I have come back from a rental house that supplies small film crews, and they want a camera slider rig. That means a hand-pushed track with a carriage for the camera, plus two locking support arms that steady the track's ends against the legs of the tripod beneath it. We expect to sell 1,000 sets a year.

What they need:
- The carriage carries 25 kg. The track works on a tripod or on its own feet, on a table or uneven ground.
- Camera travel is at least 550 mm. The track without its arms fits a case 900 mm long inside and weighs no more than 2.2 kg.
- On its own feet it stands no more than 100 mm high, without a camera head.
- For some shots the camera must turn steadily as it travels, by at least 60 degrees from end to end. For others it must keep its heading. No batteries.
- With a 3 kg camera on a level track, a push of 5 N is enough.
- The loaded carriage can be locked anywhere, even with the track stood on end.
- Each arm locks at all its joints from one hand control. At 3 N m on that control it holds 3 kg at full reach.
- The arms grip tubes of 15 to 50 mm, and their clamps also take 16 mm (5/8 inch) lighting spigots.

Fixed interfaces: tripod threads to ISO 1222, with 3/8-16 and 1/4-20 holes under the track and a 3/8-16 stud for the camera head. Crews work indoors and out, in dust and damp, and set up by hand.

The maker is an ordinary equipment firm with CNC mills and lathes, saws, presses and an assembly bench. Its suppliers cover castings, forgings, mouldings, extrusions, sheet work, welding, composites, springs, heat treatment, coatings and catalogue parts.

## Design

**A long span that must stay light**

The 25 kg on the carriage is 245 N. Two cases matter. On its own feet the track is a beam loaded in the middle. On a tripod, with the carriage 303 mm off centre, the load puts 245 × 0.303 = 74 N m on the tripod head, which is why the ends need bracing.

A single rail would leave the carriage free to roll over, so I use two, 90 mm apart. Solid 18 mm steel shafts would weigh about 2.9 kg a pair and break the mass limit by themselves. Aluminium tubes of 18 x 14 mm would weigh about 400 g a pair. Roll-wrapped carbon tubes of that size weigh 228 g and are at least as stiff, so I buy carbon.

The two rails have a second moment of 6,535 mm⁴. Over the 724 mm between the end blocks, 245 × 724³ / (48 × E × 6,535) gives 3 mm of sag at 100 GPa and 4.2 mm at 70 GPa. Tubes of 16 x 12 mm would sag up to 6.3 mm. The bending stress at a screw hole in the lower wall is near 80 MPa on the net section, and near 130 MPa on a tripod with the carriage at the end of its travel and no arms fitted. The hole's edge sees three times as much or more, so the supplier must state what a tube drilled like this bears before release.

Carbon should not carry threads. Aluminium plugs bonded into the rail ends take the end-block screws, and a loose nut bar inside each rail takes the screws of the centre mount.

**Rolling without play**

Six waisted acetal rollers wrap the tubes, four outside and two inside, each on two sealed 4 x 9 mm bearings. Plain sliding pads would be simpler, but at a friction coefficient of 0.2 they need 6 N for the 3 kg camera alone. Two axles stand in tapped holes. The other four sit in eccentric nuts with 0.5 mm of throw, which take out the play and later the wear.

Each rail has a brake, an M6 thumb screw that presses a polyurethane shoe on the rail through a steel plate. The rear one sits opposite the inner roller, 16 mm to the side of the table's lock, which leaves 14 mm between their knobs for the fingers.

**Turning the camera from the track**

A pinion on a rack would turn the camera at one fixed rate. I prefer a guide bar between the rails whose ends shift sideways by 14 mm each way. A follower runs along the bar and swings a crank under the turntable. With the bar central there is no turn.

With a 21 mm crank the heading changes by 69 degrees over the travel. A 25 mm crank would give only about 57. The inner rollers are 15 mm in diameter because the skewed bar reaches 20.5 mm out from the track's centre line, and a 21 mm roller would reach in to 20 mm.

The bar is 16 x 12 mm carbon. At 100 GPa it holds the heading with about 0.22 N m per degree at mid-track. The follower's channel leaves 4.5 mm above the bar, only 0.3 mm more than the rails' sag at 70 GPa, and the carriage's own weight adds to that. The bar must sit lower unless the tubes prove stiffer.

The turntable rests on a 30 x 47 mm needle thrust bearing packed with damping grease. A thin ball bearing centres it, and a squeezed O-ring preloads both. For straight moves, and while a head is screwed on, a cone-pointed screw locks the table. It must be opened four turns before the bar is skewed.

**Standing on its own feet**

Four legs fold against the end blocks. Friction alone would let a loaded leg creep, so 24 face teeth hold each leg in steps of 15 degrees, and screw feet level between the steps.

**One knob for three joints**

Each arm has a ball, an elbow and a second ball. Three separate screws fail the brief, and a hydraulic lock brings seals and bleeding. I put a bolt through the elbow that draws two wedges together. Their slopes drive push rods down the tubes onto the balls, while the same pull squeezes a friction disc between the elbow halves.

The slope is 25 degrees. With greased steel at a friction coefficient of 0.15, two rubbing faces take up about 17 degrees, so a 15 degree wedge could jam.

If the knob's greased brass rubbed on a plain washer, 4 N m would give 3.4 kN in the bolt at a friction coefficient of 0.10, and only about 2.4 kN at 0.15. So the knob turns on a needle thrust bearing, and 3 N m gives about 3.6 kN with the thread at 0.15. A loose steel washer, 3 mm thick, backs the bearing over its full 21 mm, because a flange that wide on the knob's insert would lock the mould's core in the knob. The disc bears only on its rim, at a mean radius of 13 mm, so a friction coefficient of 0.28 gives 3,600 × 0.28 × 0.013 = 13 N m at the elbow.

The load at full reach is 29.4 N × 0.382 m = 11.2 N m from ball to ball. With the clamp's reach and the arm's own weight I estimate 15.3 N m at the upper ball and 8.7 N m at the elbow.

Each clamp has a V-shaped fixed jaw and a hinged jaw, pushed shut by an M8 lever screw and opened by springs. A sprung pin keeps the spigot in the socket, and a lock screw stops it turning.

**Making 1,000 sets**

- The end blocks, mount, carriage plate, legs, crank and follower are milled from 6061 and anodised. They need round inside corners and stock drills, and no tooling of their own.
- The bar holders are cut from one extruded section.
- Round parts are turned. The ball studs and sleeves are 42CrMo4, bought quenched and tempered. The wedges and push rods are C45, hardened, with ground slopes.
- The elbow housings (4,000 a year), clamp bodies and jaws are hollow shapes that repay a die. They are cast in A380 with 1.5 degrees of draft on the clamps' outer walls, 2.5 degrees on cores, and 0.5 mm of stock on the housings' flat faces.
- The knobs are glass-filled nylon moulded over a brass insert.
- Bearings, bushes, levers, feet, dowel pins, screws and the bubble level are bought.

**Order of assembly**

I build the carriage first, with turntable, crank and follower. The brakes go on before the table's lock, whose block covers one of the rear brake's screws. The follower's eccentric is set on the guide bar before the crank goes on. The nut bars go into the rails on a setting rod, and the mount is screwed on while the rail ends are still open. Then the end plugs are bonded, one end block is fitted, the carriage slides on, the bar passes through the follower, and the second block closes the track. The roller eccentrics are set next, and the legs follow with their feet already in, since a foot's nut would catch on the bar holder's lip.

In the arms, each bolt is pressed into its wedge on an anvil, before the housing surrounds it. The half arms are then stacked on the bolt with disc, needle bearing, washer and knob.

**Against the brief**

The elbows' teeth, the clamps' keys and the lock screws' knobs, which are asked for below, are not in the model that follows yet, and all three hold up its release.

- Load, 25 kg: not yet shown on the track's own feet, since the rails' strength at their screw holes is open, and missed on a tripod. There, with 25 kg at the end of travel, an arm may see about 200 N. The elbow resists that only if it lies within roughly 65 mm of the line between the balls, so the arms must be set nearly straight, and the clamps' grip on the legs is to be tested. That cannot be left to the crew: face teeth like the legs' must take the friction disc's place, sized for 200 × 0.191 = 38 N m, though the elbow then locks in steps. Their strength in the cast housings is still to be worked out, and so is the lift that frees them: the legs' teeth need 1.5 mm, and half a turn of the knob gives 0.6 mm.
- Travel: met, 606 mm.
- Length: met, 800 mm over the leg knobs.
- Mass: met by estimate, 1.89 kg.
- Height on its feet: met, about 75 mm with the legs at 15 degrees, and about 90 mm at 30 degrees with the feet screwed out.
- Uneven ground: to be tested. With legs at 15 and 30 degrees, the screw feet take up about 15 mm of difference.
- Turn: met in angle, 69 degrees, and none with the bar central. The rate rises by about a fifth from mid-track to either end, and the buyer must be asked whether that is steady enough. With the lock open, 0.1 N m on the camera still turns it by about half a degree at mid-track.
- Push of 5 N: to be tested, since it depends on how the eccentrics are set.
- Carriage lock with the track on end: met by estimate, with both brakes tightened. One brake holds 200 to 250 N, against more than 250 N for 25 kg and the carriage. The two hold at least 2 × 200 = 400 N, and the second adds about 30 g. At the fingers' limit a brake also loads one bearing of its inner roller to about the static rating. That stays open until a stronger bearing, or a brake that spares this roller, is worked out.
- Arm, 3 kg at 3 N m: met by estimate. On a plain washer that rubs at 0.10 the stretched arm would need 2.9 to 3.6 N m, depending on the grease on the wedges. So the balls need up to 3.6 × 3.4 / 4 = 3.1 kN in the bolt, and with the needle bearing 3 N m gives about 3.6 kN. This counts on friction of about 0.14 at the dry balls, which must be measured before release. If the thread rubs at only 0.10 and the knob is turned with 4 N m, the bolt sees about 6.3 kN. That is 6,300 / 36.6 = 172 MPa in its thread, or about 200 MPa with the twist, and drawn 11SMnPb30 yields at about 375 MPa or more. The elbow castings and ball sleeves are to be tested at that pull.
- One control for all joints of an arm: met for both balls and the elbow, missed for the clamp's turn on its spigot, which has a lock screw of its own. The ball already gives that turn, so the ball stud must be keyed to the clamp's socket, which must still take a plain spigot. The shape of the key is still to be worked out, since the stud's waist leaves only 2 mm of wall round its 3/8-16 thread.
- Set-up by hand: missed in part, since those lock screws need a hex key. They must get thumb knobs, but only together with the key on the stud: 0.5 N m from the fingers presses an M6 screw with about 400 N, which holds less than 1 N m on a smooth stud. The feet's lock nuts are knurled, as hexagons would need a spanner.
- Tubes of 15 to 50 mm: met, 13 to 55 mm.
- 16 mm spigots: met with a 16.1 mm socket. The lock screw misses a spigot that has not been pushed past the safety pin.
- Tripod threads: met, with 3/8-16 and 1/4-20 holes in the mount and end blocks, and a 3/8-16 stud that stands 7 mm out of the table.
- No batteries: met.
- Dust and damp: to be tested. Most metal parts are coated or stainless, and the plugs in the rails are anodised, since carbon can corrode bare aluminium in the damp. But the clamps' hinge and heel pins, the follower's wave washer and the bearings of the turntable and the arms' knobs are bare steel, and only the small ball bearings are sealed. The pins and washer must become stainless, and the other bearings need seals.

design.py (build123d, millimetres) builds the pieces and their assembly, and ends with product, the parts list, where each made piece names the folder of its shop programs. Its other words: bodies: what moves as one, the first standing still; joins: how the copies of a body hold; joints: a tree, each at 0 in the pose drawn; stops: copies that meet at the end of a range; loops: pins that close a linkage; couples: gears, screws, belts and cables; followers: pushed along until they touch; springs: their two ends; order: each copy with the way it comes from, and how far; show: about six seconds of the product at work; stands: false if it is held, hung or bolted down; mounted: what a wall, door or bench holds; carries: the load of its use; yearly: how many are made in a year; spec: the ratings, loads, sizes and flows of such a product. Part 1 of 2:

FILE: design.py
"""Carbon camera slider with a panning turntable, and two jointed support arms with clamps."""
from math import asin, cos, degrees, radians, sin, sqrt, tan

from build123d import *


# Tripod threads of ISO 1222: diameter, pitch
UNC38 = 9.525, 25.4 / 16
UNC14 = 6.35, 25.4 / 20
M3, M4, M5, M6, M8, M16, M22 = (3, 0.5), (4, 0.7), (5, 0.8), (6, 1), (8, 1.25), (16, 1), (22, 1)
CLEAR_3, CLEAR_4, CLEAR_5, CLEAR_6 = 3.4, 4.3, 5.5, 6.2  # clearance holes
SINK_3, SINK_4, SINK_5 = 6, 7.5, 9.5  # counterbores for cap screws
EDGE = 0.4  # chamfer on milled outlines
DRAFT, CORE_DRAFT = 1.5, 2.5  # on die castings
CAST_STOCK = 0.5

# Track: heights count from the rails' axes
RAIL_Z = 404.5
RAIL_D = 18
RAIL_Y, RAIL_BORE, RAIL_SEAT = 45, 14, 4
RAIL_PLAY = 0.2  # the rails are lined up by the carriage before their screws are tightened
PLUG_D, PLUG_L, PLUG_THREAD, CENTRE_PLUG_L, SETTING_THREAD = 13.8, 25, 14, 66, 10
BLOCK_X, BLOCK_T, BLOCK_TOP, BLOCK_BOTTOM, BLOCK_SLOPE = 362, 14, 18, -17.5, 27
BLOCK_THREAD, BLOCK_SIDE_HOLE = 12, 20
RAIL_SCREW_SINK = 5.5
LEG_Y, LEG_R, LEG_T, LEG_GAP = 66, 11, 13.5, 0.8
LEG_Z = BLOCK_BOTTOM + LEG_R
LEG_REACH, LEG_H, LEG_LIFT = 50, 10, 1.5
TEETH, TOOTH_ANGLE, TOOTH_H, TOOTH_RING, TOOTH_CUT = 24, 60, 1.2, (13, 18), (6.2, 9.2)  # face teeth between leg and block
FOOT_D, FOOT_H, FOOT_STUD, FOOT_NUT = 12, 10, 16, (12, 3)  # the feet screw out to level the track
THUMB_D, THUMB_H, COLLAR_D, COLLAR_H = 16, 9, 11, 1.5
THUMB_THREAD, THUMB_STUD, LEG_STUD = 7.5, 20, 30  # each stud is run home in its knob
MOUNT_L, MOUNT_W, MOUNT_BOTTOM, MOUNT_SHOULDER, MOUNT_CORNER = 53, 104, -28.5, -11.5, 3
MOUNT_FLOOR, MOUNT_RIB, MOUNT_CRADLE, MOUNT_SCREW_X, MOUNT_SINK = -18.5, 7, 10, 16, 5

# Guide bar and its holders
BAR_BOTTOM = -16
BAR_D, BAR_BORE, BAR_L = 16, 12, 698  # its stiffness holds the camera's heading
BAR_Z = BAR_BOTTOM + BAR_D / 2
BAR_END_SHANK, BAR_END_COLLAR, BAR_END_REACH, BAR_END_NECK, BAR_SOCKET = 15, 2, 7.7, 9.2, 10
RUNNING_FIT = 0.03  # on the greased pivots of the pan drive
HOLDER_CAP, HOLDER_WALL, HOLDER_LIP, HOLDER_FOOT, HOLDER_KNEE = 4.5, 2.5, 1.5, 10, 9
BUFFER_D, BUFFER_H = 8, 3
HOLDER_W, HOLDER_TRAVEL = 40, 14

# Carriage
CARRIAGE_X = 192
PLATE_L, PLATE_W, PLATE_T, PLATE_Z, PLATE_CORNER = 115, 142, 10, 10.5, 11.5
SCALLOP_X, SCALLOP_R, SCALLOP_DEEP = 29.5, 9, 4.5
RECESS_X, RECESS_W = 53.5, 80
LEVEL_AT, LEVEL_D, LEVEL_H = (-32, -36), 12, 6
ROLLER_X, ROLLER_D, ROLLER_H, ROLLER_OFFSET = 46, 21, 20, 14.5
INNER_ROLLER_X, INNER_ROLLER_D, ROLLER_BORE = 16, 15, 7.5  # slim enough to pass the skewed bar
ECCENTRIC_D, ECCENTRIC_H, THROW, ECCENTRIC_SLOT, ECCENTRIC_HOLE, NUT_FLOOR = 8, 6.4, 0.5, (1.5, 1.2), 5.2, 2
SMALL_BEARING = 4, 5.6, 9, 4  # 684: bore, inner ring, outside, width
TABLE_BEARING, TABLE_BEARING_Z, TABLE_OPENING = (25, 28.4, 32, 4), 14, 27  # 6705
TABLE_THRUST, THRUST_ROOM = (30, 47, 4, 1), (29.9, 47.4)  # AXK 3047 between AS washers: bore, outside, height, washer
O_RING, O_RING_ROOM = (29, 1.5), 1.2  # the spring that preloads both of these bearings
CRANK_POCKET_X, CRANK_POCKET_D, CRANK_POCKET_H = -3, 60, 4
PRESS = 0.02  # interference of a bearing or pin in metal; three times that in acetal, half on a shaft
SPACER, SHIM_T, SHIM_FLANGE, SLEEVE_L, ROLLER_WEB = (4.1, 5.5), 1, (8, 0.6), 9, 8.9
BRAKE_W, BRAKE_T = 22, 16
BRAKE_SCREW_X, BRAKE_SINK, BRAKE_THREAD, SHOE_D, SHOE_L, SHOE_ROOM = 7.5, 4, 7.5, 10, 6, 9
BRAKE_PLATE_T, SHOE_DRAG, SHOE_SQUEEZE = 2, 0.3, 1  # the shoe drags as drawn, and locks when squeezed further
TABLE_D, TABLE_TOP_D, TABLE_H, TABLE_RIM, TABLE_GAP = 58, 47, 8.5, 2, 0.5
TICKS, TICK_L, TICK_R, TICK_DEEP = 72, 3.5, 0.5, 0.25
INDEX_Y = -30
PAD_D, PAD_HOLE, PAD_T = 44, 10, 1
STUD_L, STUD_OUT = 19, 7
CRANK = 21
CRANK_HUB, CRANK_W, CRANK_Z, CRANK_T = 27.4, 20, 8, 3.2
CRANK_SCREW_R, CRANK_SINK, CRANK_THREAD = 8.5, 7, 8
PIVOT_D, PIVOT_FLANGE, PIVOT_SINK, WAVE_WASHER = 8, (14, 1.5), 9.2, (8.2, 14, 0.15, 0.6)  # bore, outside, sheet, working height
FOLLOWER_BASE, FOLLOWER_Z = 24, -3.5
FOLLOWER_L, FOLLOWER_W, FOLLOWER_FLOOR = 32, 36, 5
FOLLOWER_CHANNEL = (17, 4), (14, 8)  # room for the bar while the loaded rails sag
PAN_BLOCK, PAN_BLOCK_Y, PAN_BLOCK_SCREW, PAN_BLOCK_SINK = (24, 40, 9), 50, (7.5, -12), 3.2
PAN_LOCK_Z, PAN_SEAT_Y, PAN_LOCK_L, PAN_LOCK_TIP, PAN_LOCK_THREAD = 4.5, 24.5, 60, 1.5, 12

# Arms
SPIGOT_D, SPIGOT_WAIST = 15.9, 13.5  # 5/8 inch lighting spigot
SPIGOT_L, SPIGOT_FLANGE, SPIGOT_FLANGE_Z, SPIGOT_BAND = 50, 18, 25, 4
SPIGOT_STUD, SPIGOT_THREAD, SPIGOT_RELIEF = 12.5, 15, (7.4, 2.65)
BALL_D, NECK_D, NECK_END, STUD_END = 20, 8.5, 19.5, 49
STUD_WAIST = 28.5, 44
SOCKET_BASE, SOCKET_MOUTH, SOCKET_BELLY, SOCKET_SEAM, SOCKET_SEAM_D, SEAM_W = -26.5, 6.2, -10, -6, 29.5, 0.5
SOCKET_BASE_D, SOCKET_D, SOCKET_MOUTH_D, SOCKET_LIP_D, SOCKET_FLARE, SOCKET_SLOT = 27, 31, 24, 17.4, 20, 9.5
SOCKET_THREAD_L, SOCKET_BORE, LIP_ANGLE = 11.5, 21, 25  # M22x1
CUP_D, CUP_TOP, CUP_BOTTOM = 20.8, -6.5, -16.5
FERRULE_D, FERRULE_FLANGE, FERRULE_L = 26, 5.5, 22.5
ARM_L, TUBE_D, TUBE_L, TUBE_START = 191, 18, 152, 15
TUBE_BORE, TUBE_END = 10, 16  # M16x1
ROD_BUSH = 9.6, 11.9, 9.5  # 3/8 x 15/32 x 3/8 inch; it takes the wedge's side thrust
RELIEF = 0.7, 2  # thread run-out beside the lock nuts
TUBE_NUT, SOCKET_NUT = (19, 2.5), (25, 3)  # across flats, thickness
ELBOW_D, ELBOW_FACE, ELBOW_WAIST, ELBOW_INNER, BOSS_D, BOSS_END = 40, 13.5, 30, -18, 21, 25.5
ELBOW_BORE, ELBOW_FLOOR, BOLT_HOLE, DISC_HOLE, DISC_T = 27, -10, 8.2, 8.4, 1
ELBOW_RELIEF = 22, 2.5  # so that only the rim of the friction disc is pressed
ELBOW_PITCH = DISC_T - 2 * ELBOW_INNER
WEDGE_TOP, WEDGE_SINK = 15.5, (21.4, 2)
WEDGE_BOTTOM, WEDGE_X, WEDGE_ANGLE, WEDGE_BORE, ROD_D = -7, 9.5, 25, 8.5, 9.5
BOLT_HEAD = 15, 2.5
BOLT_L, BOLT_SEAT, BOLT_THREAD = 83, (8.55, 14), 20
KNOB_BEARING = 8.1, 21, 4  # AXK 0821 between AS washers: bore, outside, height
KNOB_WASHER = 8.4, 21, 3  # it backs the whole needle bearing
KNOB_D, KNOB_LOBES, KNOB_HOLLOW_R, KNOB_ROOT, KNOB_H, KNOB_GRIP, KNOB_HUB = 53, 5, 24, 20, 28, 14, (17.5, 18.5)
KNOB_WALL, KNOB_RIB, INSERT_OUT = 3, 1.4, 5.1
INSERT_D, INSERT_THREAD = 14, 20
INSERT_L = KNOB_H - KNOB_WALL + INSERT_OUT

# Clamps: x runs into the spigot's socket, y toward the jaws, z along the tube that is gripped
CLAMP_W, CLAMP_BLOCK, CLAMP_BACK, CLAMP_FROM_BALL = 40, 30, -12, 23.5
CLAMP_SOCKET = 16.1, 26.5  # takes a 5/8 inch lighting spigot
VEE, VEE_ANGLES, VEE_L, FIXED_TIP = (8, 37.5), (78, -42), 22, (7, 60)
HINGE, LUG_W, ARM_W, FORK_W = (44, 0), 13, 20, 27
HINGE_D, KNUCKLE_R, EAR_R, LUG_R, LUG_L = 8, 7.5, 10, 9, 16
CHEEK, CHEEK_AT = (6, 3.6, 26.8), (45.5, -8.1)  # a rib between the jaw's ears, which keeps them off the springs
SCREW_X, SCREW_BOSS, SCREW_BOSS_Y = 62, (27, 19), (-19, -31)
LOCK_X, LOCK_L, LOCK_BOSS = 17, 10, (12, 4)  # the lock screw misses a spigot that has not passed the safety pin
SIDE_HOLE, SIDE_THREAD, WINDOW_AT, WINDOW = (23.5, 13.5), 9, (10, 14), (12, 5, 13)
HEEL, SHIELD_X, SHIELD_R = 38, 18, 22
JAW_ANGLE, JAW_L, JAW_FACE, JAW_FLAT, JAW_TIP, JAW_THROAT, HEEL_ANGLE, CAST_WALL = 18, 54, 18, 22, 6, 10.5, 4, 4
JAW_OPEN, JAW_SHUT = -42.5, 36.5  # it grips 55 mm at -26 degrees and 13 mm at 28
CLAMP_ARM = (20, -10), (36, -30), (57, -30.5), (57, -19.5), (48, -8)
CLAMP_POCKET = (4, 4), (12, 4), (12, 14.5), (21, 14.5), (21, 4), (26.5, 4), (26.5, 15), (4, 35)
ARM_POCKET = (31, 3), (31, -16), (38.5, -25.5), (54.5, -26), (42, -10), (35.5, -6), (35.5, 3)
JAW_POCKET = (14.5, 1.5), (22, 1.5), (25, -1.5), (33, -1), (33, 12), (28, 34), (40, 34), (40, 60), (22, 60), (22, 30.5), (14.5, 21.5)
HEEL_PIN, HEEL_PIN_AT = (8, 20), 17.5  # round and greased; within the gripping range it bears on the flat of the screw's hardened end
LINING, LINING_CORNER, LINING_AT = (14, 34, 1.5), 1.5, (11, 45)
LINING_SQUEEZE = 0.2  # a lining bends over the crown that the draft leaves; here it is flat and sunk in
JAW_SPRING_WIRE, JAW_SPRING_R, JAW_SPRING_PITCH = 1, 5, 1.25
JAW_SPRING_LEGS, JAW_SPRING_START, JAW_SPRING_WRAP = (19.3, 15.7), 210, 4 * 360 + 148
CATCH_AT, CATCH_OUT, CATCH_BUTTON = (16.5, 9.9), 7.5, 4
CATCH_D, CATCH_NECK, CATCH_TRAVEL, CATCH_SHOULDER, CATCH_FLOOR, CLIP_Z = 6, 3, 5, -3, -15.5, -18
CATCH_NECK_Z, CATCH_STOP_D, CLIP_GROOVE, CLIP_ROOM = (0.5, 9.5), 4.2, (2.3, 0.7), 7  # groove for DIN 6799
CATCH_SPRING = dict(wire=0.5, outer=5.4, active_coils=7, free_length=17, fitted_length=CATCH_SHOULDER - CATCH_FLOOR)
LEVER_L, LEVER_RISE, LEVER_HUB, LEVER_H, LEVER_BUTTON, LEVER_STUD = 60, 10, (21, 16), 18, (12, 4), 40

UPPER_POSE = (-8, -119.5, 27), (-7, -63, -64)
ELBOW_POSE = -136, -135
CLAMP_POSE = (21, 23, -13), (160, 13, 12)
LEVER_POSE = 236, 125
KNOB_POSE = -8, 18

UP, DOWN = (Align.CENTER, Align.CENTER, Align.MIN), (Align.CENTER, Align.CENTER, Align.MAX)
RAIL_L = 2 * (BLOCK_X + RAIL_SEAT)
ROLLERS = [(x, side * (RAIL_Y + ROLLER_OFFSET)) for side in (-1, 1) for x in (-ROLLER_X, ROLLER_X)]
ROLLERS += [(INNER_ROLLER_X, side * (RAIL_Y - ROLLER_OFFSET)) for side in (-1, 1)]
UPPER_BEARING_Z = PLATE_Z - SHIM_T - SMALL_BEARING[3]
LOWER_BEARING_Z = UPPER_BEARING_Z - SLEEVE_L - SMALL_BEARING[3]
GUIDE_Y = (BAR_D + SMALL_BEARING[2]) / 2
GUIDES = (-FOLLOWER_BASE / 2, -GUIDE_Y), (FOLLOWER_BASE / 2, -GUIDE_Y), (0, GUIDE_Y)
ECCENTRICS = [(x + THROW, y) for x, y in (*ROLLERS[2:], GUIDES[2])]  # only the front rollers and guides stand in tapped holes
MOUNT_SCREWS = [(x, y) for y in (-RAIL_Y, RAIL_Y) for x in (-MOUNT_SCREW_X, MOUNT_SCREW_X)]
CRANK_SCREWS = [(CRANK_SCREW_R * cos(radians(a)), CRANK_SCREW_R * sin(radians(a))) for a in (-90, 0, 90)]
PAN_BLOCK_SCREWS = [(side * PAN_BLOCK_SCREW[0], PAN_BLOCK_Y + side * PAN_BLOCK_SCREW[1]) for side in (-1, 1)]
BRAKE_SCREWS = [(at + x, side * (PLATE_W - BRAKE_T) / 2) for side, at in ((-1, 0), (1, INNER_ROLLER_X)) for x in (-BRAKE_SCREW_X, BRAKE_SCREW_X)]
CRANK_H, FOLLOWER_T = TABLE_BEARING_Z - CRANK_Z, CRANK_Z - FOLLOWER_Z
TABLE_HUB = PLATE_Z + PLATE_T - TABLE_BEARING_Z
TABLE_SEAT = TABLE_BEARING_Z + TABLE_BEARING[3] + O_RING_ROOM - PLATE_Z
PIVOT_L = CRANK_T + WAVE_WASHER[3]


def polar(radius, angle, start=(0, 0)):
    return start[0] + radius * cos(radians(angle)), start[1] + radius * sin(radians(angle))


def rims(part, *levels):
    """The outer edges of the flat faces at these heights."""
    return [e for z in levels for f in part.faces().filter_by(Plane.XY) if abs(f.center().Z - z) < 1e-4 for e in f.outer_wire().edges()]


def drafted(sketch, height, angle):
    """A sketch raised from z = 0, with walls that lean in."""
    with BuildPart() as prism:
        extrude(sketch, height, dir=(0, 0, 1))
        draft([f for f in prism.faces() if abs(f.normal_at().Z) < 0.01], Plane.XY, angle)
    return prism.part


def tap_drill(d, pitch):
    return round(d - pitch + 0.02, 1)


def tapped(d, pitch, depth):
    """A blind thread below each location, drilled two pitches deeper."""
    Hole(d / 2, depth)
    Hole(tap_drill(d, pitch) / 2, depth + 2 * pitch)


def make_ring(bore, outside, length):
    with BuildPart() as ring:
        Cylinder(outside / 2, length, align=UP)
        Hole(bore / 2)
    return ring.part


def make_groove(radius, length):
    """What a ball mill cuts, along z."""
    with BuildPart() as groove, Locations((0, 0, length / 2)):
        Cylinder(radius, length + 2 * radius)
        fillet(groove.edges().filter_by(GeomType.CIRCLE), radius - 0.01)
    return groove.part


def core_pin(place, d, depth):
    """A die's tapered pin of diameter d at a place, which goes in along -z and reaches out of the die."""
    taper = tan(radians(CORE_DRAFT))
    with BuildPart() as pin, Locations((0, 0, -depth)):
        Cone(d / 2 - depth * taper, d / 2 + 40 * taper, depth + 40, align=UP)
        fillet(rims(pin, -depth), 0.8)
    return place * pin.part


# ---------------------------------------------------------------- Track

def make_rail():
    with BuildPart() as rail:
        Cylinder(RAIL_D / 2, RAIL_L, rotation=(0, 90, 0))
        Cylinder(RAIL_BORE / 2, RAIL_L, rotation=(0, 90, 0), mode=Mode.SUBTRACT)
        with Locations((-MOUNT_SCREW_X, 0), (MOUNT_SCREW_X, 0)):
            Cylinder(CLEAR_4 / 2, RAIL_D, align=DOWN, mode=Mode.SUBTRACT)
    return rail.part


def make_rail_plug():
    with BuildPart() as plug:
        Cylinder(PLUG_D / 2, PLUG_L, align=DOWN)
        chamfer(plug.edges().filter_by(GeomType.CIRCLE), 0.5)
        Hole(tap_drill(*M5) / 2)
        Hole(M5[0] / 2, PLUG_THREAD)
    return plug.part


def make_centre_plug():
    """A dry nut bar. A setting rod in its end thread holds it under the rail's holes until the mount's screws are in."""
    with BuildPart() as plug:
        Cylinder(PLUG_D / 2, CENTRE_PLUG_L)
        chamfer(plug.edges().filter_by(GeomType.CIRCLE), 0.5)
        with Locations(Plane.YZ), Locations((0, -MOUNT_SCREW_X), (0, MOUNT_SCREW_X)):
            Hole(M4[0] / 2)
        with Locations((0, 0, CENTRE_PLUG_L / 2)):
            tapped(*M5, SETTING_THREAD)
    return plug.part


def tooth_depth(radius):
    """The roots fall outward, so that tooth and gap are equally wide at half height."""
    return TOOTH_H / 2 + radius * tan(radians(90 / TEETH)) / tan(radians(TOOTH_ANGLE / 2))


def make_tooth_gap():
    """What a pointed mill cuts below z = 0, along x."""
    flank = tan(radians(TOOTH_ANGLE / 2))
    with BuildPart() as gap:
        for r in TOOTH_CUT:
            with BuildSketch(Plane.YZ.offset(r)):
                Polygon((0, -tooth_depth(r)), (tooth_depth(r) * flank, 0), (-tooth_depth(r) * flank, 0), align=None)
        loft(ruled=True)
        for r, start in zip(TOOTH_CUT, (90, -90)):
            with Locations(Pos(r, 0) * Rot(Z=start)):
                Cone(0, tooth_depth(r) * flank, tooth_depth(r), 180, align=(None, None, Align.MAX))
    return gap.part


def make_end_block():
    """x runs across the track, y up and z outward."""
    foot = LEG_Y + LEG_R / tan(radians(BLOCK_SLOPE / 2))
    top = foot - (BLOCK_TOP - BLOCK_BOTTOM) / tan(radians(BLOCK_SLOPE))
    with BuildPart() as block:
        with BuildSketch() as outline:
            Polygon((-foot, BLOCK_BOTTOM), (foot, BLOCK_BOTTOM), (top, BLOCK_TOP), (-top, BLOCK_TOP), align=None)
            fillet(outline.vertices().group_by(Axis.Y)[0], LEG_R)
            fillet(outline.vertices().group_by(Axis.Y)[-1], 5)
        extrude(amount=BLOCK_T)
        chamfer(rims(block, 0, BLOCK_T), EDGE)
        with Locations((-RAIL_Y, 0), (RAIL_Y, 0)):
            Hole((RAIL_D + RAIL_PLAY) / 2, RAIL_SEAT)
            with Locations((0, 0, BLOCK_T)):
                CounterBoreHole(CLEAR_5 / 2, SINK_5 / 2, RAIL_SCREW_SINK)
        with Locations((-LEG_Y, LEG_Z), (LEG_Y, LEG_Z)):
            Hole(M6[0] / 2)
            with Locations((0, 0, BLOCK_T)), PolarLocations(0, TEETH):
                add(make_tooth_gap(), mode=Mode.SUBTRACT)
        with Locations(Plane((0, BLOCK_TOP, BLOCK_T / 2), z_dir=(0, 1, 0))):
            CounterBoreHole(tap_drill(*M6) / 2, M6[0] / 2, BLOCK_THREAD)
        with Locations(Plane((0, BLOCK_BOTTOM, BLOCK_T / 2), x_dir=(1, 0, 0), z_dir=(0, -1, 0))):
            tapped(*UNC38, SPIGOT_THREAD)
            with Locations((-BLOCK_SIDE_HOLE, 0), (BLOCK_SIDE_HOLE, 0)):
                tapped(*UNC14, BLOCK_THREAD)
    return block.part

def make_centre_mount():
    top = MOUNT_CRADLE - RAIL_D / 2 - sqrt(MOUNT_CRADLE**2 - (MOUNT_RIB / 2) ** 2)
    with BuildPart() as mount:
        with BuildSketch(Plane.XY.offset(MOUNT_BOTTOM)):
            RectangleRounded(MOUNT_L, MOUNT_W, MOUNT_CORNER)
        extrude(amount=MOUNT_SHOULDER - MOUNT_BOTTOM)
        chamfer(rims(mount, MOUNT_BOTTOM), EDGE)
        with Locations((0, 0, MOUNT_FLOOR)):
            Box(MOUNT_L, 2 * RAIL_Y - MOUNT_RIB, RAIL_D, align=UP, mode=Mode.SUBTRACT)
        with Locations((0, -RAIL_Y, MOUNT_SHOULDER), (0, RAIL_Y, MOUNT_SHOULDER)):
            Box(MOUNT_L, MOUNT_RIB, top - MOUNT_SHOULDER - 0.1, align=UP)
            with Locations((0, 0, MOUNT_CRADLE - RAIL_D / 2 - MOUNT_SHOULDER)):
                Cylinder(MOUNT_CRADLE, MOUNT_L, rotation=(0, 90, 0), mode=Mode.SUBTRACT)
        with Locations(Pos(Z=MOUNT_BOTTOM) * Rot(X=180)):
            with Locations(*MOUNT_SCREWS):
                CounterBoreHole(CLEAR_4 / 2, SINK_4 / 2, MOUNT_SINK)
            Hole(UNC38[0] / 2)
            with Locations((0, -BLOCK_SIDE_HOLE), (0, BLOCK_SIDE_HOLE)):
                Hole(UNC14[0] / 2)
    return mount.part

def make_leg():
    """z runs outward from the end block's face. The foot screws in from either side, so that one leg fits all four corners."""
    with BuildPart() as leg:
        with BuildSketch(Plane.XY.offset(LEG_GAP)) as outline:
            Circle(LEG_R)
            with Locations(((LEG_REACH + FOOT_D / 2 + 2) / 2, 0)):
                RectangleRounded(LEG_REACH + FOOT_D / 2 + 2, LEG_H, 2)
            fillet([v for v in outline.vertices() if 0 < v.X < LEG_R], 12)
        extrude(amount=LEG_T - LEG_GAP)
        chamfer(rims(leg, LEG_T), EDGE)
        Hole(CLEAR_6 / 2)
        with Locations((0, 0, -TOOTH_H)):
            add(make_ring(*TOOTH_RING, TOOTH_H + LEG_GAP))
            with Locations(Rot(X=180)), PolarLocations(0, TEETH, 180 / TEETH):
                add(make_tooth_gap(), mode=Mode.SUBTRACT)
        with Locations(Plane((LEG_REACH, 0, (LEG_GAP + LEG_T) / 2), z_dir=(0, 1, 0))):
            Hole(M5[0] / 2)
    return leg.part


def make_foot_nut():
    with BuildPart() as nut:
        add(make_ring(M5[0], *FOOT_NUT))  # knurled
        chamfer(rims(nut, 0, FOOT_NUT[1]), 0.4)
    return nut.part


def make_thumb_knob():
    with BuildPart() as knob:
        with Locations((0, 0, COLLAR_H)):
            Cylinder(THUMB_D / 2, THUMB_H, align=UP)  # knurled
        chamfer(knob.edges().filter_by(GeomType.CIRCLE), 1)
        Cylinder(COLLAR_D / 2, COLLAR_H, align=UP)
        with Locations(Rot(X=180)):
            tapped(*M6, THUMB_THREAD)
    return knob.part


def make_bar_holder():
    """x runs outward from the end block's inner face, y up and z across the track."""
    cap, inner, outer, lip = BLOCK_TOP + HOLDER_CAP, -0.2, BLOCK_T + 0.2, BLOCK_TOP - HOLDER_LIP
    with BuildPart() as holder:
        with BuildSketch() as section:
            Polygon((-HOLDER_FOOT, BLOCK_BOTTOM), (inner, BLOCK_BOTTOM), (inner, BLOCK_TOP), (outer, BLOCK_TOP), (outer, lip), (outer + HOLDER_LIP, lip),
                    (outer + HOLDER_LIP, cap), (-HOLDER_WALL, cap), (-HOLDER_WALL, HOLDER_KNEE), (-HOLDER_FOOT, BAR_Z + BAR_D / 2), align=None)
            fillet(section.vertices(), 0.4)
        extrude(amount=HOLDER_W / 2, both=True)
        with BuildSketch(Plane((BLOCK_T / 2, cap, 0), x_dir=(0, 0, 1), z_dir=(0, 1, 0))):
            SlotCenterToCenter(2 * HOLDER_TRAVEL, CLEAR_6)
        extrude(amount=-HOLDER_CAP, mode=Mode.SUBTRACT)
        with Locations(Plane((0, BAR_Z, 0), z_dir=(1, 0, 0))):
            Hole(BAR_SOCKET / 2, HOLDER_FOOT)
    return holder.part


def make_bar_end():
    with BuildPart() as end:
        Cylinder((BAR_BORE - 0.15) / 2, BAR_END_SHANK, align=DOWN)
        chamfer(rims(end, -BAR_END_SHANK), 0.5)
        Cylinder(BAR_D / 2, BAR_END_COLLAR, align=UP)
        chamfer(rims(end, BAR_END_COLLAR), 0.5)
        Cylinder(BAR_END_NECK / 2, BAR_END_REACH, align=UP)
        with Locations((0, 0, BAR_END_REACH)):
            Sphere((BAR_SOCKET - RUNNING_FIT) / 2)
    return end.part


# ---------------------------------------------------------------- Carriage

def make_carriage_plate():
    with BuildPart() as plate:
        with BuildSketch() as outline:
            RectangleRounded(PLATE_L, PLATE_W, PLATE_CORNER)
            with GridLocations(2 * SCALLOP_X, PLATE_W + 2 * (SCALLOP_R - SCALLOP_DEEP), 2, 2):
                Circle(SCALLOP_R, mode=Mode.SUBTRACT)
            with GridLocations(2 * RECESS_X + 20, 0, 2, 1):
                RectangleRounded(20, RECESS_W, 5.5, mode=Mode.SUBTRACT)
            fillet([v for v in outline.vertices() if abs(v.X) > PLATE_L / 2 - 0.1 and abs(v.Y) < RECESS_W / 2 + 1], 1.5)
        extrude(amount=PLATE_T)
        chamfer(rims(plate, 0, PLATE_T), EDGE)
        with Locations((CRANK_POCKET_X, 0)):
            Hole(CRANK_POCKET_D / 2, CRANK_POCKET_H)
        with Locations(Rot(X=180)):
            CounterBoreHole(TABLE_OPENING / 2, (TABLE_BEARING[2] + PRESS / 2) / 2, TABLE_SEAT)  # the outer ring slides
        with Locations((0, 0, PLATE_T)):
            with Locations(*ROLLERS[:2]):
                Hole(M4[0] / 2)
            with Locations(*ECCENTRICS[:4]):
                CounterBoreHole(ECCENTRIC_HOLE / 2, ECCENTRIC_D / 2, PLATE_T - NUT_FLOOR)
            with Locations(*PAN_BLOCK_SCREWS):
                Hole(M3[0] / 2)
            with Locations(*BRAKE_SCREWS):
                CounterBoreHole(CLEAR_3 / 2, SINK_3 / 2, BRAKE_SINK)
            with Locations(LEVEL_AT):
                Hole((LEVEL_D + 0.1) / 2, LEVEL_H)
        with Locations((0, INDEX_Y, PLATE_T + TICK_R - TICK_DEEP)):
            add(make_groove(TICK_R, TICK_L), rotation=(90, 0, 0), mode=Mode.SUBTRACT)  # the scale's index
    return plate.part


def make_roller(d=ROLLER_D):
    """Its web is shut in between two bearings."""
    with BuildPart() as roller:
        with BuildSketch(Plane.XZ):
            Rectangle(d / 2, ROLLER_H, align=(Align.MIN, Align.CENTER))
            with Locations((ROLLER_OFFSET, 0)):
                Circle(RAIL_D / 2 + 0.03, mode=Mode.SUBTRACT)
        revolve()
        chamfer(rims(roller, -ROLLER_H / 2, ROLLER_H / 2), 0.5)
        Hole(ROLLER_BORE / 2)
        with Locations((0, 0, UPPER_BEARING_Z)):
            Cylinder((SMALL_BEARING[2] - 3 * PRESS) / 2, ROLLER_H, align=UP, mode=Mode.SUBTRACT)
        with Locations((0, 0, UPPER_BEARING_Z - ROLLER_WEB)):
            Cylinder((SMALL_BEARING[2] - 3 * PRESS) / 2, ROLLER_H, align=DOWN, mode=Mode.SUBTRACT)
    return roller.part


def make_inner_roller():
    return make_roller(INNER_ROLLER_D)


def make_roller_sleeve():
    return make_ring(*SPACER, SLEEVE_L)


def make_shim():
    """The small end bears on a bearing's inner ring; the flange spans the hole under an eccentric."""
    with BuildPart() as shim, Locations((0, 0, SHIM_T)):
        Cylinder(SPACER[1] / 2, SHIM_T, align=DOWN)
        Cylinder(SHIM_FLANGE[0] / 2, SHIM_FLANGE[1], align=DOWN)
        Hole(SPACER[0] / 2)
    return shim.part


def make_eccentric_blank():
    with BuildPart() as nut:
        Cylinder(ECCENTRIC_D / 2 - 0.03, ECCENTRIC_H, align=UP)
        chamfer(nut.edges().filter_by(GeomType.CIRCLE), 0.3)
    return nut.part


def make_eccentric_nut():
    """A screwdriver turns it until the roller has no play, and holds it while the axle's screw is tightened."""
    with BuildPart() as nut:
        add(make_eccentric_blank())
        with Locations((-THROW, 0)):
            Hole(M4[0] / 2)
        with Locations((0, 0, ECCENTRIC_H)):
            Box(2 * ECCENTRIC_D, *ECCENTRIC_SLOT, align=DOWN, mode=Mode.SUBTRACT)
    return nut.part


def make_brake_block():
    """z runs from the rail's side toward the thumb screw, y up."""
    with BuildPart() as block:
        with BuildSketch():
            Circle(BRAKE_W / 2)
            Rectangle(BRAKE_W, PLATE_Z, align=(Align.CENTER, Align.MIN))
            Rectangle(BRAKE_W, 2 * PLATE_Z, mode=Mode.INTERSECT)
        extrude(amount=BRAKE_T)
        chamfer(rims(block, 0, BRAKE_T), EDGE)
        Hole(M6[0] / 2)
        Hole(SHOE_D / 2, SHOE_ROOM)
        with Locations(Plane((0, PLATE_Z, BRAKE_T / 2), x_dir=(1, 0, 0), z_dir=(0, 1, 0))), GridLocations(2 * BRAKE_SCREW_X, 0, 2, 1):
            tapped(*M3, BRAKE_THREAD)
    return block.part


def make_brake_shoe():
    """Flat, so that it may lie any way round; it beds round the rail."""
    with BuildPart() as shoe:
        Cylinder(SHOE_D / 2 - 0.1, SHOE_L, align=UP)
    return shoe.part


def make_brake_plate():
    """It spreads the screw's push over the back of the shoe."""
    with BuildPart() as plate:
        Cylinder(SHOE_D / 2 - 0.1, BRAKE_PLATE_T, align=UP)
    return plate.part


def make_pan_lock_block():
    """It stands behind the turntable, whose axis is the origin."""
    with BuildPart() as block:
        with BuildSketch(), Locations((0, PAN_BLOCK_Y)):
            RectangleRounded(*PAN_BLOCK[:2], 3)
        extrude(amount=PAN_BLOCK[2])
        chamfer(rims(block, PAN_BLOCK[2]), EDGE)
        with Locations((0, 0, PAN_BLOCK[2])), Locations(*PAN_BLOCK_SCREWS):
            CounterBoreHole(CLEAR_3 / 2, SINK_3 / 2, PAN_BLOCK_SINK)
        with Locations(Plane((0, PAN_BLOCK_Y + PAN_BLOCK[1] / 2, PAN_LOCK_Z), z_dir=(0, 1, 0))):
            CounterBoreHole(M6[0] / 2, CLEAR_6 / 2, PAN_BLOCK[1] - PAN_LOCK_THREAD)
    return block.part


def make_coil(spring):
    return make_ring(spring["outer"] - 2 * spring["wire"], spring["outer"], spring["fitted_length"])


def tick_place():
    """Where the ball mill's centre leaves the bevel's upper edge, with z down the bevel."""
    down = Vector((TABLE_D - TABLE_TOP_D) / 2, 0, TABLE_RIM - TABLE_H).normalized()
    out = Vector(-down.Z, 0, down.X)
    return Plane(Vector(TABLE_TOP_D / 2, 0, TABLE_H) + out * (TICK_R - TICK_DEEP), x_dir=out, z_dir=down).location


def make_turntable_blank():
    hub = TABLE_BEARING[0] / 2 + PRESS / 4
    with BuildPart() as table:
        with BuildSketch(Plane.XZ):
            Polygon((0, -TABLE_HUB), (hub, -TABLE_HUB), (hub, TABLE_GAP), (TABLE_D / 2, TABLE_GAP),
                    (TABLE_D / 2, TABLE_RIM), (TABLE_TOP_D / 2, TABLE_H), (0, TABLE_H), align=None)
        revolve()
        chamfer(rims(table, -TABLE_HUB), 0.3)
        Hole(UNC38[0] / 2)
    return table.part


def make_turntable():
    """It rests on the thrust bearing, which is packed with damping grease."""
    with BuildPart() as table:
        add(make_turntable_blank())
        add(make_ring(*THRUST_ROOM, TABLE_THRUST[2]), mode=Mode.SUBTRACT)
        with Locations(Plane((0, PAN_SEAT_Y, PAN_LOCK_Z), z_dir=(0, 1, 0))):
            Cone(0, M6[0], M6[0], align=UP, mode=Mode.SUBTRACT)  # seat of the pan lock
        with Locations(Pos(Z=-TABLE_HUB) * Rot(X=180)), Locations(*CRANK_SCREWS):
            tapped(*M3, CRANK_THREAD)
        with PolarLocations(0, TICKS), Locations(tick_place()):
            add(make_groove(TICK_R, TICK_L), mode=Mode.SUBTRACT)
    return table.part


def make_table_pad():
    return make_ring(PAD_HOLE, PAD_D, PAD_T)


def make_crank():
    with BuildPart() as crank:
        with BuildSketch() as outline:
            Circle(CRANK_HUB / 2)
            with Locations((-CRANK / 2, 0)):
                SlotCenterToCenter(CRANK, CRANK_W)
            fillet([v for v in outline.vertices() if -CRANK + 1 < v.X < -1], 8)
        extrude(amount=CRANK_T)
        Cylinder(CRANK_HUB / 2, CRANK_H, align=UP)
        with Locations((-CRANK, 0)):
            Hole(PIVOT_D / 2)
        with Locations(Rot(X=180)), Locations(*CRANK_SCREWS):
            CounterSinkHole(CLEAR_3 / 2, CRANK_SINK / 2, counter_sink_angle=90)
    return crank.part


def make_follower():
    """A wave washer holds its greased top flat against the crank, so that it cannot rock."""
    with BuildPart() as follower:
        with BuildSketch():
            RectangleRounded(FOLLOWER_L, FOLLOWER_W, 4)
        extrude(amount=FOLLOWER_T)
        for step in FOLLOWER_CHANNEL:
            Box(FOLLOWER_L, *step, align=UP, mode=Mode.SUBTRACT)
        with Locations(Pos(Z=FOLLOWER_CHANNEL[1][1]) * Rot(X=180)):
            CounterSinkHole(CLEAR_4 / 2, PIVOT_SINK / 2, counter_sink_angle=90)
        with Locations(*GUIDES[:2]):
            Hole(M4[0] / 2)
        with Locations((*ECCENTRICS[4], FOLLOWER_T)):
            CounterBoreHole(ECCENTRIC_HOLE / 2, ECCENTRIC_D / 2, FOLLOWER_T - FOLLOWER_FLOOR)
    return follower.part


def make_pivot_bush():
    with BuildPart() as bush:
        Cylinder((PIVOT_D - RUNNING_FIT) / 2, PIVOT_L, align=UP)
        chamfer(rims(bush, 0), 0.2)
        with Locations((0, 0, PIVOT_L)):
            Cylinder(PIVOT_FLANGE[0] / 2, PIVOT_FLANGE[1], align=UP)  # knurled
        Hole(M4[0] / 2)
    return bush.part


# ---------------------------------------------------------------- Arms

def make_spigot():
    """A 5/8 inch double spigot with a 3/8-16 stud at each end."""
    step = (SPIGOT_D - SPIGOT_WAIST) / 2
    with BuildPart() as spigot:
        with Locations((0, 0, SPIGOT_FLANGE_Z)):
            Cylinder(SPIGOT_D / 2, 3 * SPIGOT_BAND + 2 * step)
            chamfer(spigot.edges().filter_by(GeomType.CIRCLE), step)
            Cylinder(SPIGOT_FLANGE / 2, SPIGOT_BAND)  # knurled
        Cylinder(SPIGOT_WAIST / 2, SPIGOT_L, align=UP)
        with Locations(Pos(Z=SPIGOT_L), Rot(X=180)):
            Cylinder(SPIGOT_RELIEF[0] / 2, SPIGOT_RELIEF[1], align=UP)
            with Locations((0, 0, SPIGOT_RELIEF[1])):
                Cylinder(UNC38[0] / 2, SPIGOT_STUD - SPIGOT_RELIEF[1], align=UP)
        chamfer(rims(spigot, -SPIGOT_STUD, SPIGOT_L + SPIGOT_STUD), 1)
    return spigot.part


def make_ball_stud():
    """A ball on a 5/8 inch spigot, tapped 3/8-16."""
    neck, collar, waist = NECK_D / 2, SPIGOT_D / 2, SPIGOT_WAIST / 2
    step = collar - waist
    with BuildPart() as stud:
        with BuildSketch(Plane.XZ):
            Polygon((0, 0), (neck, 0), (neck, NECK_END), (collar, NECK_END), (collar, STUD_WAIST[0] - step), (waist, STUD_WAIST[0]),
                    (waist, STUD_WAIST[1]), (collar, STUD_WAIST[1]), (collar, STUD_END), (0, STUD_END), align=None)
        revolve()
        chamfer(rims(stud, STUD_END), 0.5)
        Sphere(BALL_D / 2)
        with Locations((0, 0, STUD_END)):
            tapped(*UNC38, SPIGOT_THREAD)
    return stud.part


def make_ball_sleeve_blank():
    """The ball's centre is the origin; the lip is a cone that touches the ball."""
    lip = [(r, (BALL_D / 2 - r * cos(radians(LIP_ANGLE))) / sin(radians(LIP_ANGLE))) for r in (SOCKET_BORE / 2, SOCKET_LIP_D / 2)]
    base, mouth = (SOCKET_BASE_D / 2, SOCKET_BASE), (SOCKET_MOUTH_D / 2, SOCKET_MOUTH)
    with BuildPart() as sleeve:
        with BuildSketch(Plane.XZ):
            with BuildLine():
                ThreePointArc(base, (SOCKET_D / 2, SOCKET_BELLY), mouth)
                Polyline(base, (SOCKET_BORE / 2, SOCKET_BASE), *lip, (SOCKET_FLARE / 2, SOCKET_MOUTH), mouth)
            make_face()
        revolve()
        with Locations((0, 0, SOCKET_BASE)):
            Hole(M22[0] / 2, SOCKET_THREAD_L)
    return sleeve.part


def make_ball_sleeve():
    with BuildPart() as sleeve:
        add(make_ball_sleeve_blank())
        with Locations((0, 0, SOCKET_SEAM - SEAM_W / 2)):
            add(make_ring(SOCKET_SEAM_D, SOCKET_D + 1, SEAM_W), mode=Mode.SUBTRACT)
        with BuildSketch(Plane.YZ), Locations((0, SOCKET_MOUTH)):
            SlotCenterToCenter(2 * SOCKET_MOUTH, SOCKET_SLOT, rotation=90)
        extrude(amount=SOCKET_D, mode=Mode.SUBTRACT)
    return sleeve.part


def make_ball_cup():
    deep = BALL_D / sqrt(2) + CUP_TOP
    with BuildPart() as cup:
        with Locations((0, 0, CUP_TOP)):
            Cylinder(CUP_D / 2, CUP_TOP - CUP_BOTTOM, align=DOWN)
            chamfer(rims(cup, CUP_TOP), 0.5)
            Cone(0, deep, deep, align=DOWN, mode=Mode.SUBTRACT)
    return cup.part


def make_ferrule():
    with BuildPart() as ferrule:
        Cylinder(FERRULE_D / 2, FERRULE_FLANGE, align=UP)
        chamfer(ferrule.edges().filter_by(GeomType.CIRCLE), 1)
        Cylinder(M22[0] / 2 - RELIEF[0], FERRULE_L, align=UP)
        with Locations((0, 0, FERRULE_L)):
            Cylinder(M22[0] / 2, FERRULE_L - FERRULE_FLANGE - RELIEF[1], align=DOWN)
        chamfer(rims(ferrule, FERRULE_L), 0.6)
        Hole(M16[0] / 2)
    return ferrule.part


def make_arm_tube():
    with BuildPart() as tube:
        Cylinder(M16[0] / 2 - RELIEF[0], TUBE_L)
        Cylinder(TUBE_D / 2, TUBE_L - 2 * TUBE_END)
        with Locations(Rot(), Rot(X=180)), Locations((0, 0, TUBE_L / 2)):
            Cylinder(M16[0] / 2, TUBE_END - RELIEF[1], align=DOWN)
        chamfer(rims(tube, -TUBE_L / 2, TUBE_L / 2), 0.6)
        with Locations(Pos(Z=-TUBE_L / 2) * Rot(X=180)):
            CounterBoreHole(TUBE_BORE / 2, (ROD_BUSH[1] - PRESS) / 2, ROD_BUSH[2] + 0.5)
    return tube.part


def wedge_slope():
    return Plane((WEDGE_X, 0, 0), x_dir=(0, 1, 0), z_dir=(cos(radians(WEDGE_ANGLE)), 0, -sin(radians(WEDGE_ANGLE))))

def make_push_rod():
    with BuildPart() as rod:
        with BuildSketch(Plane.YZ):
            Circle(ROD_D / 2)
        extrude(amount=ARM_L + CUP_BOTTOM)
        split(bisect_by=wedge_slope())
    return rod.part


def make_wedge_blank():
    with BuildPart() as wedge:
        with Locations((0, 0, WEDGE_TOP)):
            Cylinder(ELBOW_BORE / 2 - 0.06, WEDGE_TOP - WEDGE_BOTTOM, align=DOWN)
            chamfer(rims(wedge, WEDGE_TOP), 1.5)
            CounterBoreHole(WEDGE_BORE / 2, WEDGE_SINK[0] / 2, WEDGE_SINK[1])
    return wedge.part


def make_wedge():
    """Greased, like the bolt's thread and the knob's bearing; the friction disc and the balls stay dry."""
    with BuildPart() as wedge:
        add(make_wedge_blank())
        split(bisect_by=wedge_slope(), keep=Keep.BOTTOM)
    return wedge.part


def boss_core():
    return core_pin(Plane.YZ.offset(BOSS_END), tap_drill(*M16) - CAST_STOCK, BOSS_END - WEDGE_X)

def make_elbow_casting():
    """Parted at z = 0, with stock on its three flat faces; z runs outward along the bolt, x toward the ball."""
    inner, outer = ELBOW_INNER - CAST_STOCK, ELBOW_FACE + CAST_STOCK
    with BuildPart() as casting:
        Sphere(ELBOW_D / 2, rotation=(0, 0, 180))
        split(bisect_by=Plane.XY.offset(outer), keep=Keep.BOTTOM)
        with BuildSketch(Plane.XY.offset(inner)):
            Circle(ELBOW_WAIST / 2)
        extrude(amount=-inner / 2, taper=-CORE_DRAFT)
        split(bisect_by=Plane.XY.offset(inner))
        fillet(casting.edges().filter_by(GeomType.CIRCLE).filter_by_position(Axis.Z, inner + 1, inner / 2), 3)
        with Locations(Plane.YZ):
            Cylinder(BOSS_D / 2, BOSS_END + CAST_STOCK, align=UP)
        with Locations(Plane.YZ.offset(BOSS_END + CAST_STOCK)):
            Cone(BOSS_D / 2, 0, CAST_STOCK, align=UP)
        fillet([e for e in casting.edges() if abs(e.center().X - sqrt(ELBOW_D**2 - BOSS_D**2) / 2) < 0.01], 2)
        add([core_pin(Pos(Z=ELBOW_FACE), ELBOW_BORE - CAST_STOCK, ELBOW_FACE - ELBOW_FLOOR - CAST_STOCK),
             core_pin(Pos(Z=ELBOW_INNER) * Rot(X=180), *ELBOW_RELIEF), boss_core()], mode=Mode.SUBTRACT)
    return casting.part


def make_elbow_housing():
    with BuildPart() as housing:
        add(make_elbow_casting())
        for face in Plane.XY.offset(ELBOW_FACE), Plane.YX.offset(-ELBOW_INNER), Plane.YZ.offset(BOSS_END):
            split(bisect_by=face, keep=Keep.BOTTOM)
        with Locations((0, 0, ELBOW_FACE)):
            CounterBoreHole(BOLT_HOLE / 2, ELBOW_BORE / 2, ELBOW_FACE - ELBOW_FLOOR)
        with Locations(Plane.YZ.offset(BOSS_END)):
            Hole(M16[0] / 2, BOSS_END)
    return housing.part


def make_friction_disc():
    return make_ring(DISC_HOLE, ELBOW_WAIST, DISC_T)


def make_elbow_bolt():
    with BuildPart() as bolt:
        Cylinder(BOLT_HEAD[0] / 2, BOLT_HEAD[1], align=UP)
        fillet(rims(bolt, BOLT_HEAD[1]), 1)
        Cylinder(BOLT_SEAT[0] / 2, BOLT_SEAT[1], align=DOWN)  # knurled
        with Locations((0, 0, -BOLT_SEAT[1])):
            Cone(M8[0] / 2, BOLT_SEAT[0] / 2, 1, align=DOWN)
        Cylinder(M8[0] / 2, BOLT_L, align=DOWN)
        chamfer(rims(bolt, -BOLT_L), 0.8)
    return bolt.part


def make_knob_washer():
    return make_ring(*KNOB_WASHER)


def make_insert_blank():
    with BuildPart() as insert:
        Cylinder(INSERT_D / 2, INSERT_L, align=UP)  # knurled
        chamfer(rims(insert, INSERT_L), 1)
    return insert.part


def make_knob_insert():
    with BuildPart() as insert:
        add(make_insert_blank())
        with Locations(Rot(X=180)):
            tapped(*M8, INSERT_THREAD)
    return insert.part


def knob_lobes(inset=0):
    with BuildSketch() as lobes:
        Circle(KNOB_D / 2 - inset)
        with PolarLocations(KNOB_ROOT + KNOB_HOLLOW_R, KNOB_LOBES):
            Circle(KNOB_HOLLOW_R + inset, mode=Mode.SUBTRACT)
        fillet([v for v in lobes.vertices() if abs(v.Y) > 0.1], KNOB_WALL + 1 - inset)
    return lobes.sketch


def make_knob():
    """Hollow from below: a round recess about the hub, and a pocket in each lobe."""
    rim, top, recess = KNOB_H - KNOB_GRIP, KNOB_H - KNOB_WALL, KNOB_ROOT - KNOB_WALL
    with BuildSketch() as hollows:
        add(knob_lobes(KNOB_WALL))
        Circle(recess + KNOB_RIB, mode=Mode.SUBTRACT)
        fillet([v for v in hollows.vertices() if Vector(v).length < recess + KNOB_RIB + 0.01], 0.9)
        Circle(recess)
    with BuildPart() as knob:
        with Locations((0, 0, rim)):
            add(drafted(knob_lobes(), KNOB_GRIP, 1))
            add([drafted(hollow, top - rim, 0.6) for hollow in hollows.faces()], mode=Mode.SUBTRACT)
        Cone(KNOB_HUB[0] / 2, KNOB_HUB[1] / 2, top, align=UP)
        fillet(rims(knob, KNOB_H), 2.5)
        fillet([e for e in knob.edges() if abs(e.center().Z - top) < 1e-4], 0.7)
        with Locations((0, 0, -INSERT_OUT)):
            add(make_insert_blank(), mode=Mode.SUBTRACT)
    return knob.part


# ---------------------------------------------------------------- Clamps

def cores(corners):
    """Pockets from both sides of a clamp casting, which leave a web in the middle."""
    with BuildSketch() as pocket:
        Polygon(*corners, align=None)
        fillet(pocket.vertices(), 1.6)
    with BuildPart() as core:
        with Locations((0, 0, -CLAMP_W / 2)):
            add(drafted(pocket.sketch, (CLAMP_W - CAST_WALL) / 2, CORE_DRAFT))
        fillet(rims(core, -CAST_WALL / 2), 0.6)
        mirror(about=Plane.XY)
    return core.part


def socket_core():
    return core_pin(Plane((0, 0, 0), z_dir=(-1, 0, 0)), CLAMP_SOCKET[0] - 0.4, CLAMP_SOCKET[1] - 0.4)


def back_core():
    """The slide that forms the two windows in the back and cores the tapped holes."""
    back = Plane.XZ.offset(-CLAMP_BACK)
    with BuildSketch(back) as windows, Locations((WINDOW_AT[0], -WINDOW_AT[1]), WINDOW_AT):
        RectangleRounded(*WINDOW[:2], 1.5)
    with BuildPart() as core:
        extrude(windows.sketch, -WINDOW[2], taper=CORE_DRAFT)
        extrude(windows.sketch, 45)
        add([core_pin(back.location * Pos(SIDE_HOLE[0], side * SIDE_HOLE[1]), 3.6, SIDE_THREAD) for side in (-1, 1)])
        add(core_pin(Plane((SCREW_X, SCREW_BOSS_Y[1], 0), z_dir=(0, -1, 0)), 6.4, SCREW_BOSS_Y[0] - SCREW_BOSS_Y[1] + 1))
    return core.part


def make_clamp_casting():
    """Parted at z = 0."""
    upper, lower = polar(VEE_L, VEE_ANGLES[0], VEE), polar((CLAMP_BLOCK - VEE[0]) / cos(radians(VEE_ANGLES[1])), VEE_ANGLES[1], VEE)
    inner, outer = SCREW_BOSS_Y
    with BuildSketch() as fixed_jaw:
        Polygon((0, CLAMP_BACK), (CLAMP_BLOCK, CLAMP_BACK), lower, VEE, upper, FIXED_TIP, (0, VEE[1]), align=None)
        fillet(fixed_jaw.vertices(), 2)
    with BuildSketch() as arm:
        Polygon(*CLAMP_ARM, align=None)
        fillet(arm.vertices(), 1)
    with BuildSketch() as lug, Locations(HINGE):
        Circle(LUG_R)
        Polygon((-LUG_L, CLAMP_BACK), (LUG_R / 2 + 1, CLAMP_BACK), (LUG_R / 2 + 1, 0), (0, LUG_R), (-LUG_L, LUG_R), align=None)
    with BuildSketch() as cheek, Locations(CHEEK_AT):
        RectangleRounded(*CHEEK[:2], 1)
    with BuildPart() as body:
        add([drafted(outline.sketch, wide / 2, DRAFT) for outline, wide in ((fixed_jaw, CLAMP_W), (arm, ARM_W), (lug, LUG_W), (cheek, CHEEK[2]))])
        mirror(about=Plane.XY)
        with BuildSketch(), Locations((SCREW_X, 0)):
            Polygon((0, inner), (0, outer), (SCREW_BOSS[1] / 2, outer + 0.5), (SCREW_BOSS[0] / 2, inner - 0.7), align=None)
        revolve(axis=Axis((SCREW_X, 0, 0), (0, 1, 0)))
        with Locations(Plane.XZ.offset(-CLAMP_BACK - 1)), Locations((LOCK_X, 0)):
            Cylinder(LOCK_BOSS[0] / 2, LOCK_BOSS[1] + 1, align=UP)
        add([cores(CLAMP_POCKET), cores(ARM_POCKET)], mode=Mode.SUBTRACT)
        add([core_pin(Pos(*HINGE) * side * Pos(Z=LUG_W / 2), HINGE_D - 1, LUG_W / 2 + 1) for side in (Rot(), Rot(X=180))], mode=Mode.SUBTRACT)
        with Locations(Plane.YZ.offset(1)):
            Cylinder(-CLAMP_BACK - 1, CLAMP_BLOCK - 2, align=UP)  # barrel round the socket
        add([socket_core(), back_core(), core_pin(Pos(*CATCH_AT, CLAMP_W / 2), CATCH_D - 0.6, CLAMP_W / 2 - 4)], mode=Mode.SUBTRACT)
    return body.part


def make_clamp_body():
    with BuildPart() as body:
        add(make_clamp_casting())
        with Locations(Plane.YZ):
            Hole(CLAMP_SOCKET[0] / 2, CLAMP_SOCKET[1])
        with Locations(HINGE):
            Hole((HINGE_D - PRESS) / 2)
        with Locations(Plane.XZ.offset(-SCREW_BOSS_Y[1])), Locations((SCREW_X, 0)):
            Hole(M8[0] / 2, SCREW_BOSS_Y[0] - SCREW_BOSS_Y[1])
        with Locations(Plane.XZ.offset(-CLAMP_BACK)):
            with Locations((LOCK_X, 0)):
                Hole(M6[0] / 2, -CLAMP_BACK)
            with Locations((SIDE_HOLE[0], -SIDE_HOLE[1]), SIDE_HOLE):
                tapped(*M5, SIDE_THREAD)
        with Locations((*CATCH_AT, CLAMP_W / 2)):
            CounterBoreHole(CATCH_NECK / 2 + 0.1, CATCH_D / 2, CLAMP_W / 2 - CATCH_FLOOR)
        with Locations((*CATCH_AT, CLIP_Z)):
            Cylinder(CLIP_ROOM / 2, CLAMP_W, align=DOWN, mode=Mode.SUBTRACT)
    return body.part


def jaw_fork():
    """The room between the jaw's ears, open toward -x."""
    with BuildPart() as fork:
        with BuildSketch(Plane.YZ.offset(JAW_THROAT)):
            RectangleRounded(2 * JAW_L, FORK_W, 2)
        extrude(amount=-JAW_L, taper=-DRAFT)
        fillet(fork.edges().group_by(Axis.X)[-1], 1)
    return fork.part


def make_jaw_casting():
    """Parted at z = 0; the hinge is the origin."""
    back = polar(KNUCKLE_R, HEEL_ANGLE - 90)
    front = polar(KNUCKLE_R, 140)
    heel, tip = polar(HEEL, HEEL_ANGLE, back), (JAW_FACE + JAW_TIP, JAW_L)
    with BuildPart() as jaw:
        with BuildSketch(mode=Mode.PRIVATE) as outline:
            with BuildLine():
                ThreePointArc(front, (-KNUCKLE_R, 0), back)
                Line(back, heel)
                RadiusArc(heel, tip, -2 * JAW_L)
                Polyline(tip, (JAW_FACE, JAW_L), (JAW_FACE, JAW_L - JAW_FLAT), front)
            make_face()
            Circle(EAR_R)
            fillet([v for v in outline.vertices() if abs(v.Y) > 0.1], 2)
        add(drafted(outline.sketch, CLAMP_W / 2, DRAFT))
        mirror(about=Plane.XY)
        with BuildSketch(Plane.XZ):  # the shield's round end
            with Locations((SHIELD_X, 0)):
                Circle(SHIELD_R)
            Rectangle(2 * SHIELD_X, CLAMP_W + 4)
        extrude(amount=2 * JAW_L, both=True, mode=Mode.INTERSECT)
        add(cores(JAW_POCKET), mode=Mode.SUBTRACT)
        add(jaw_fork(), mode=Mode.SUBTRACT)
    return jaw.part


def make_clamp_jaw():
    with BuildPart() as jaw:
        add(make_jaw_casting())
        Hole(HINGE_D / 2 + 0.05)
        with Locations(heel_place()):
            add(make_groove(HEEL_PIN[0] / 2 + 0.02, HEEL_PIN[1]), mode=Mode.SUBTRACT)
    return jaw.part


def heel_place():
    return Rot(Z=HEEL_ANGLE) * Pos(HEEL_PIN_AT, -KNUCKLE_R, -HEEL_PIN[1] / 2)


def make_jaw_lining():
    with BuildPart() as lining:
        with BuildSketch():
            RectangleRounded(*LINING[:2], LINING_CORNER)
        extrude(amount=LINING[2])
    return lining.part
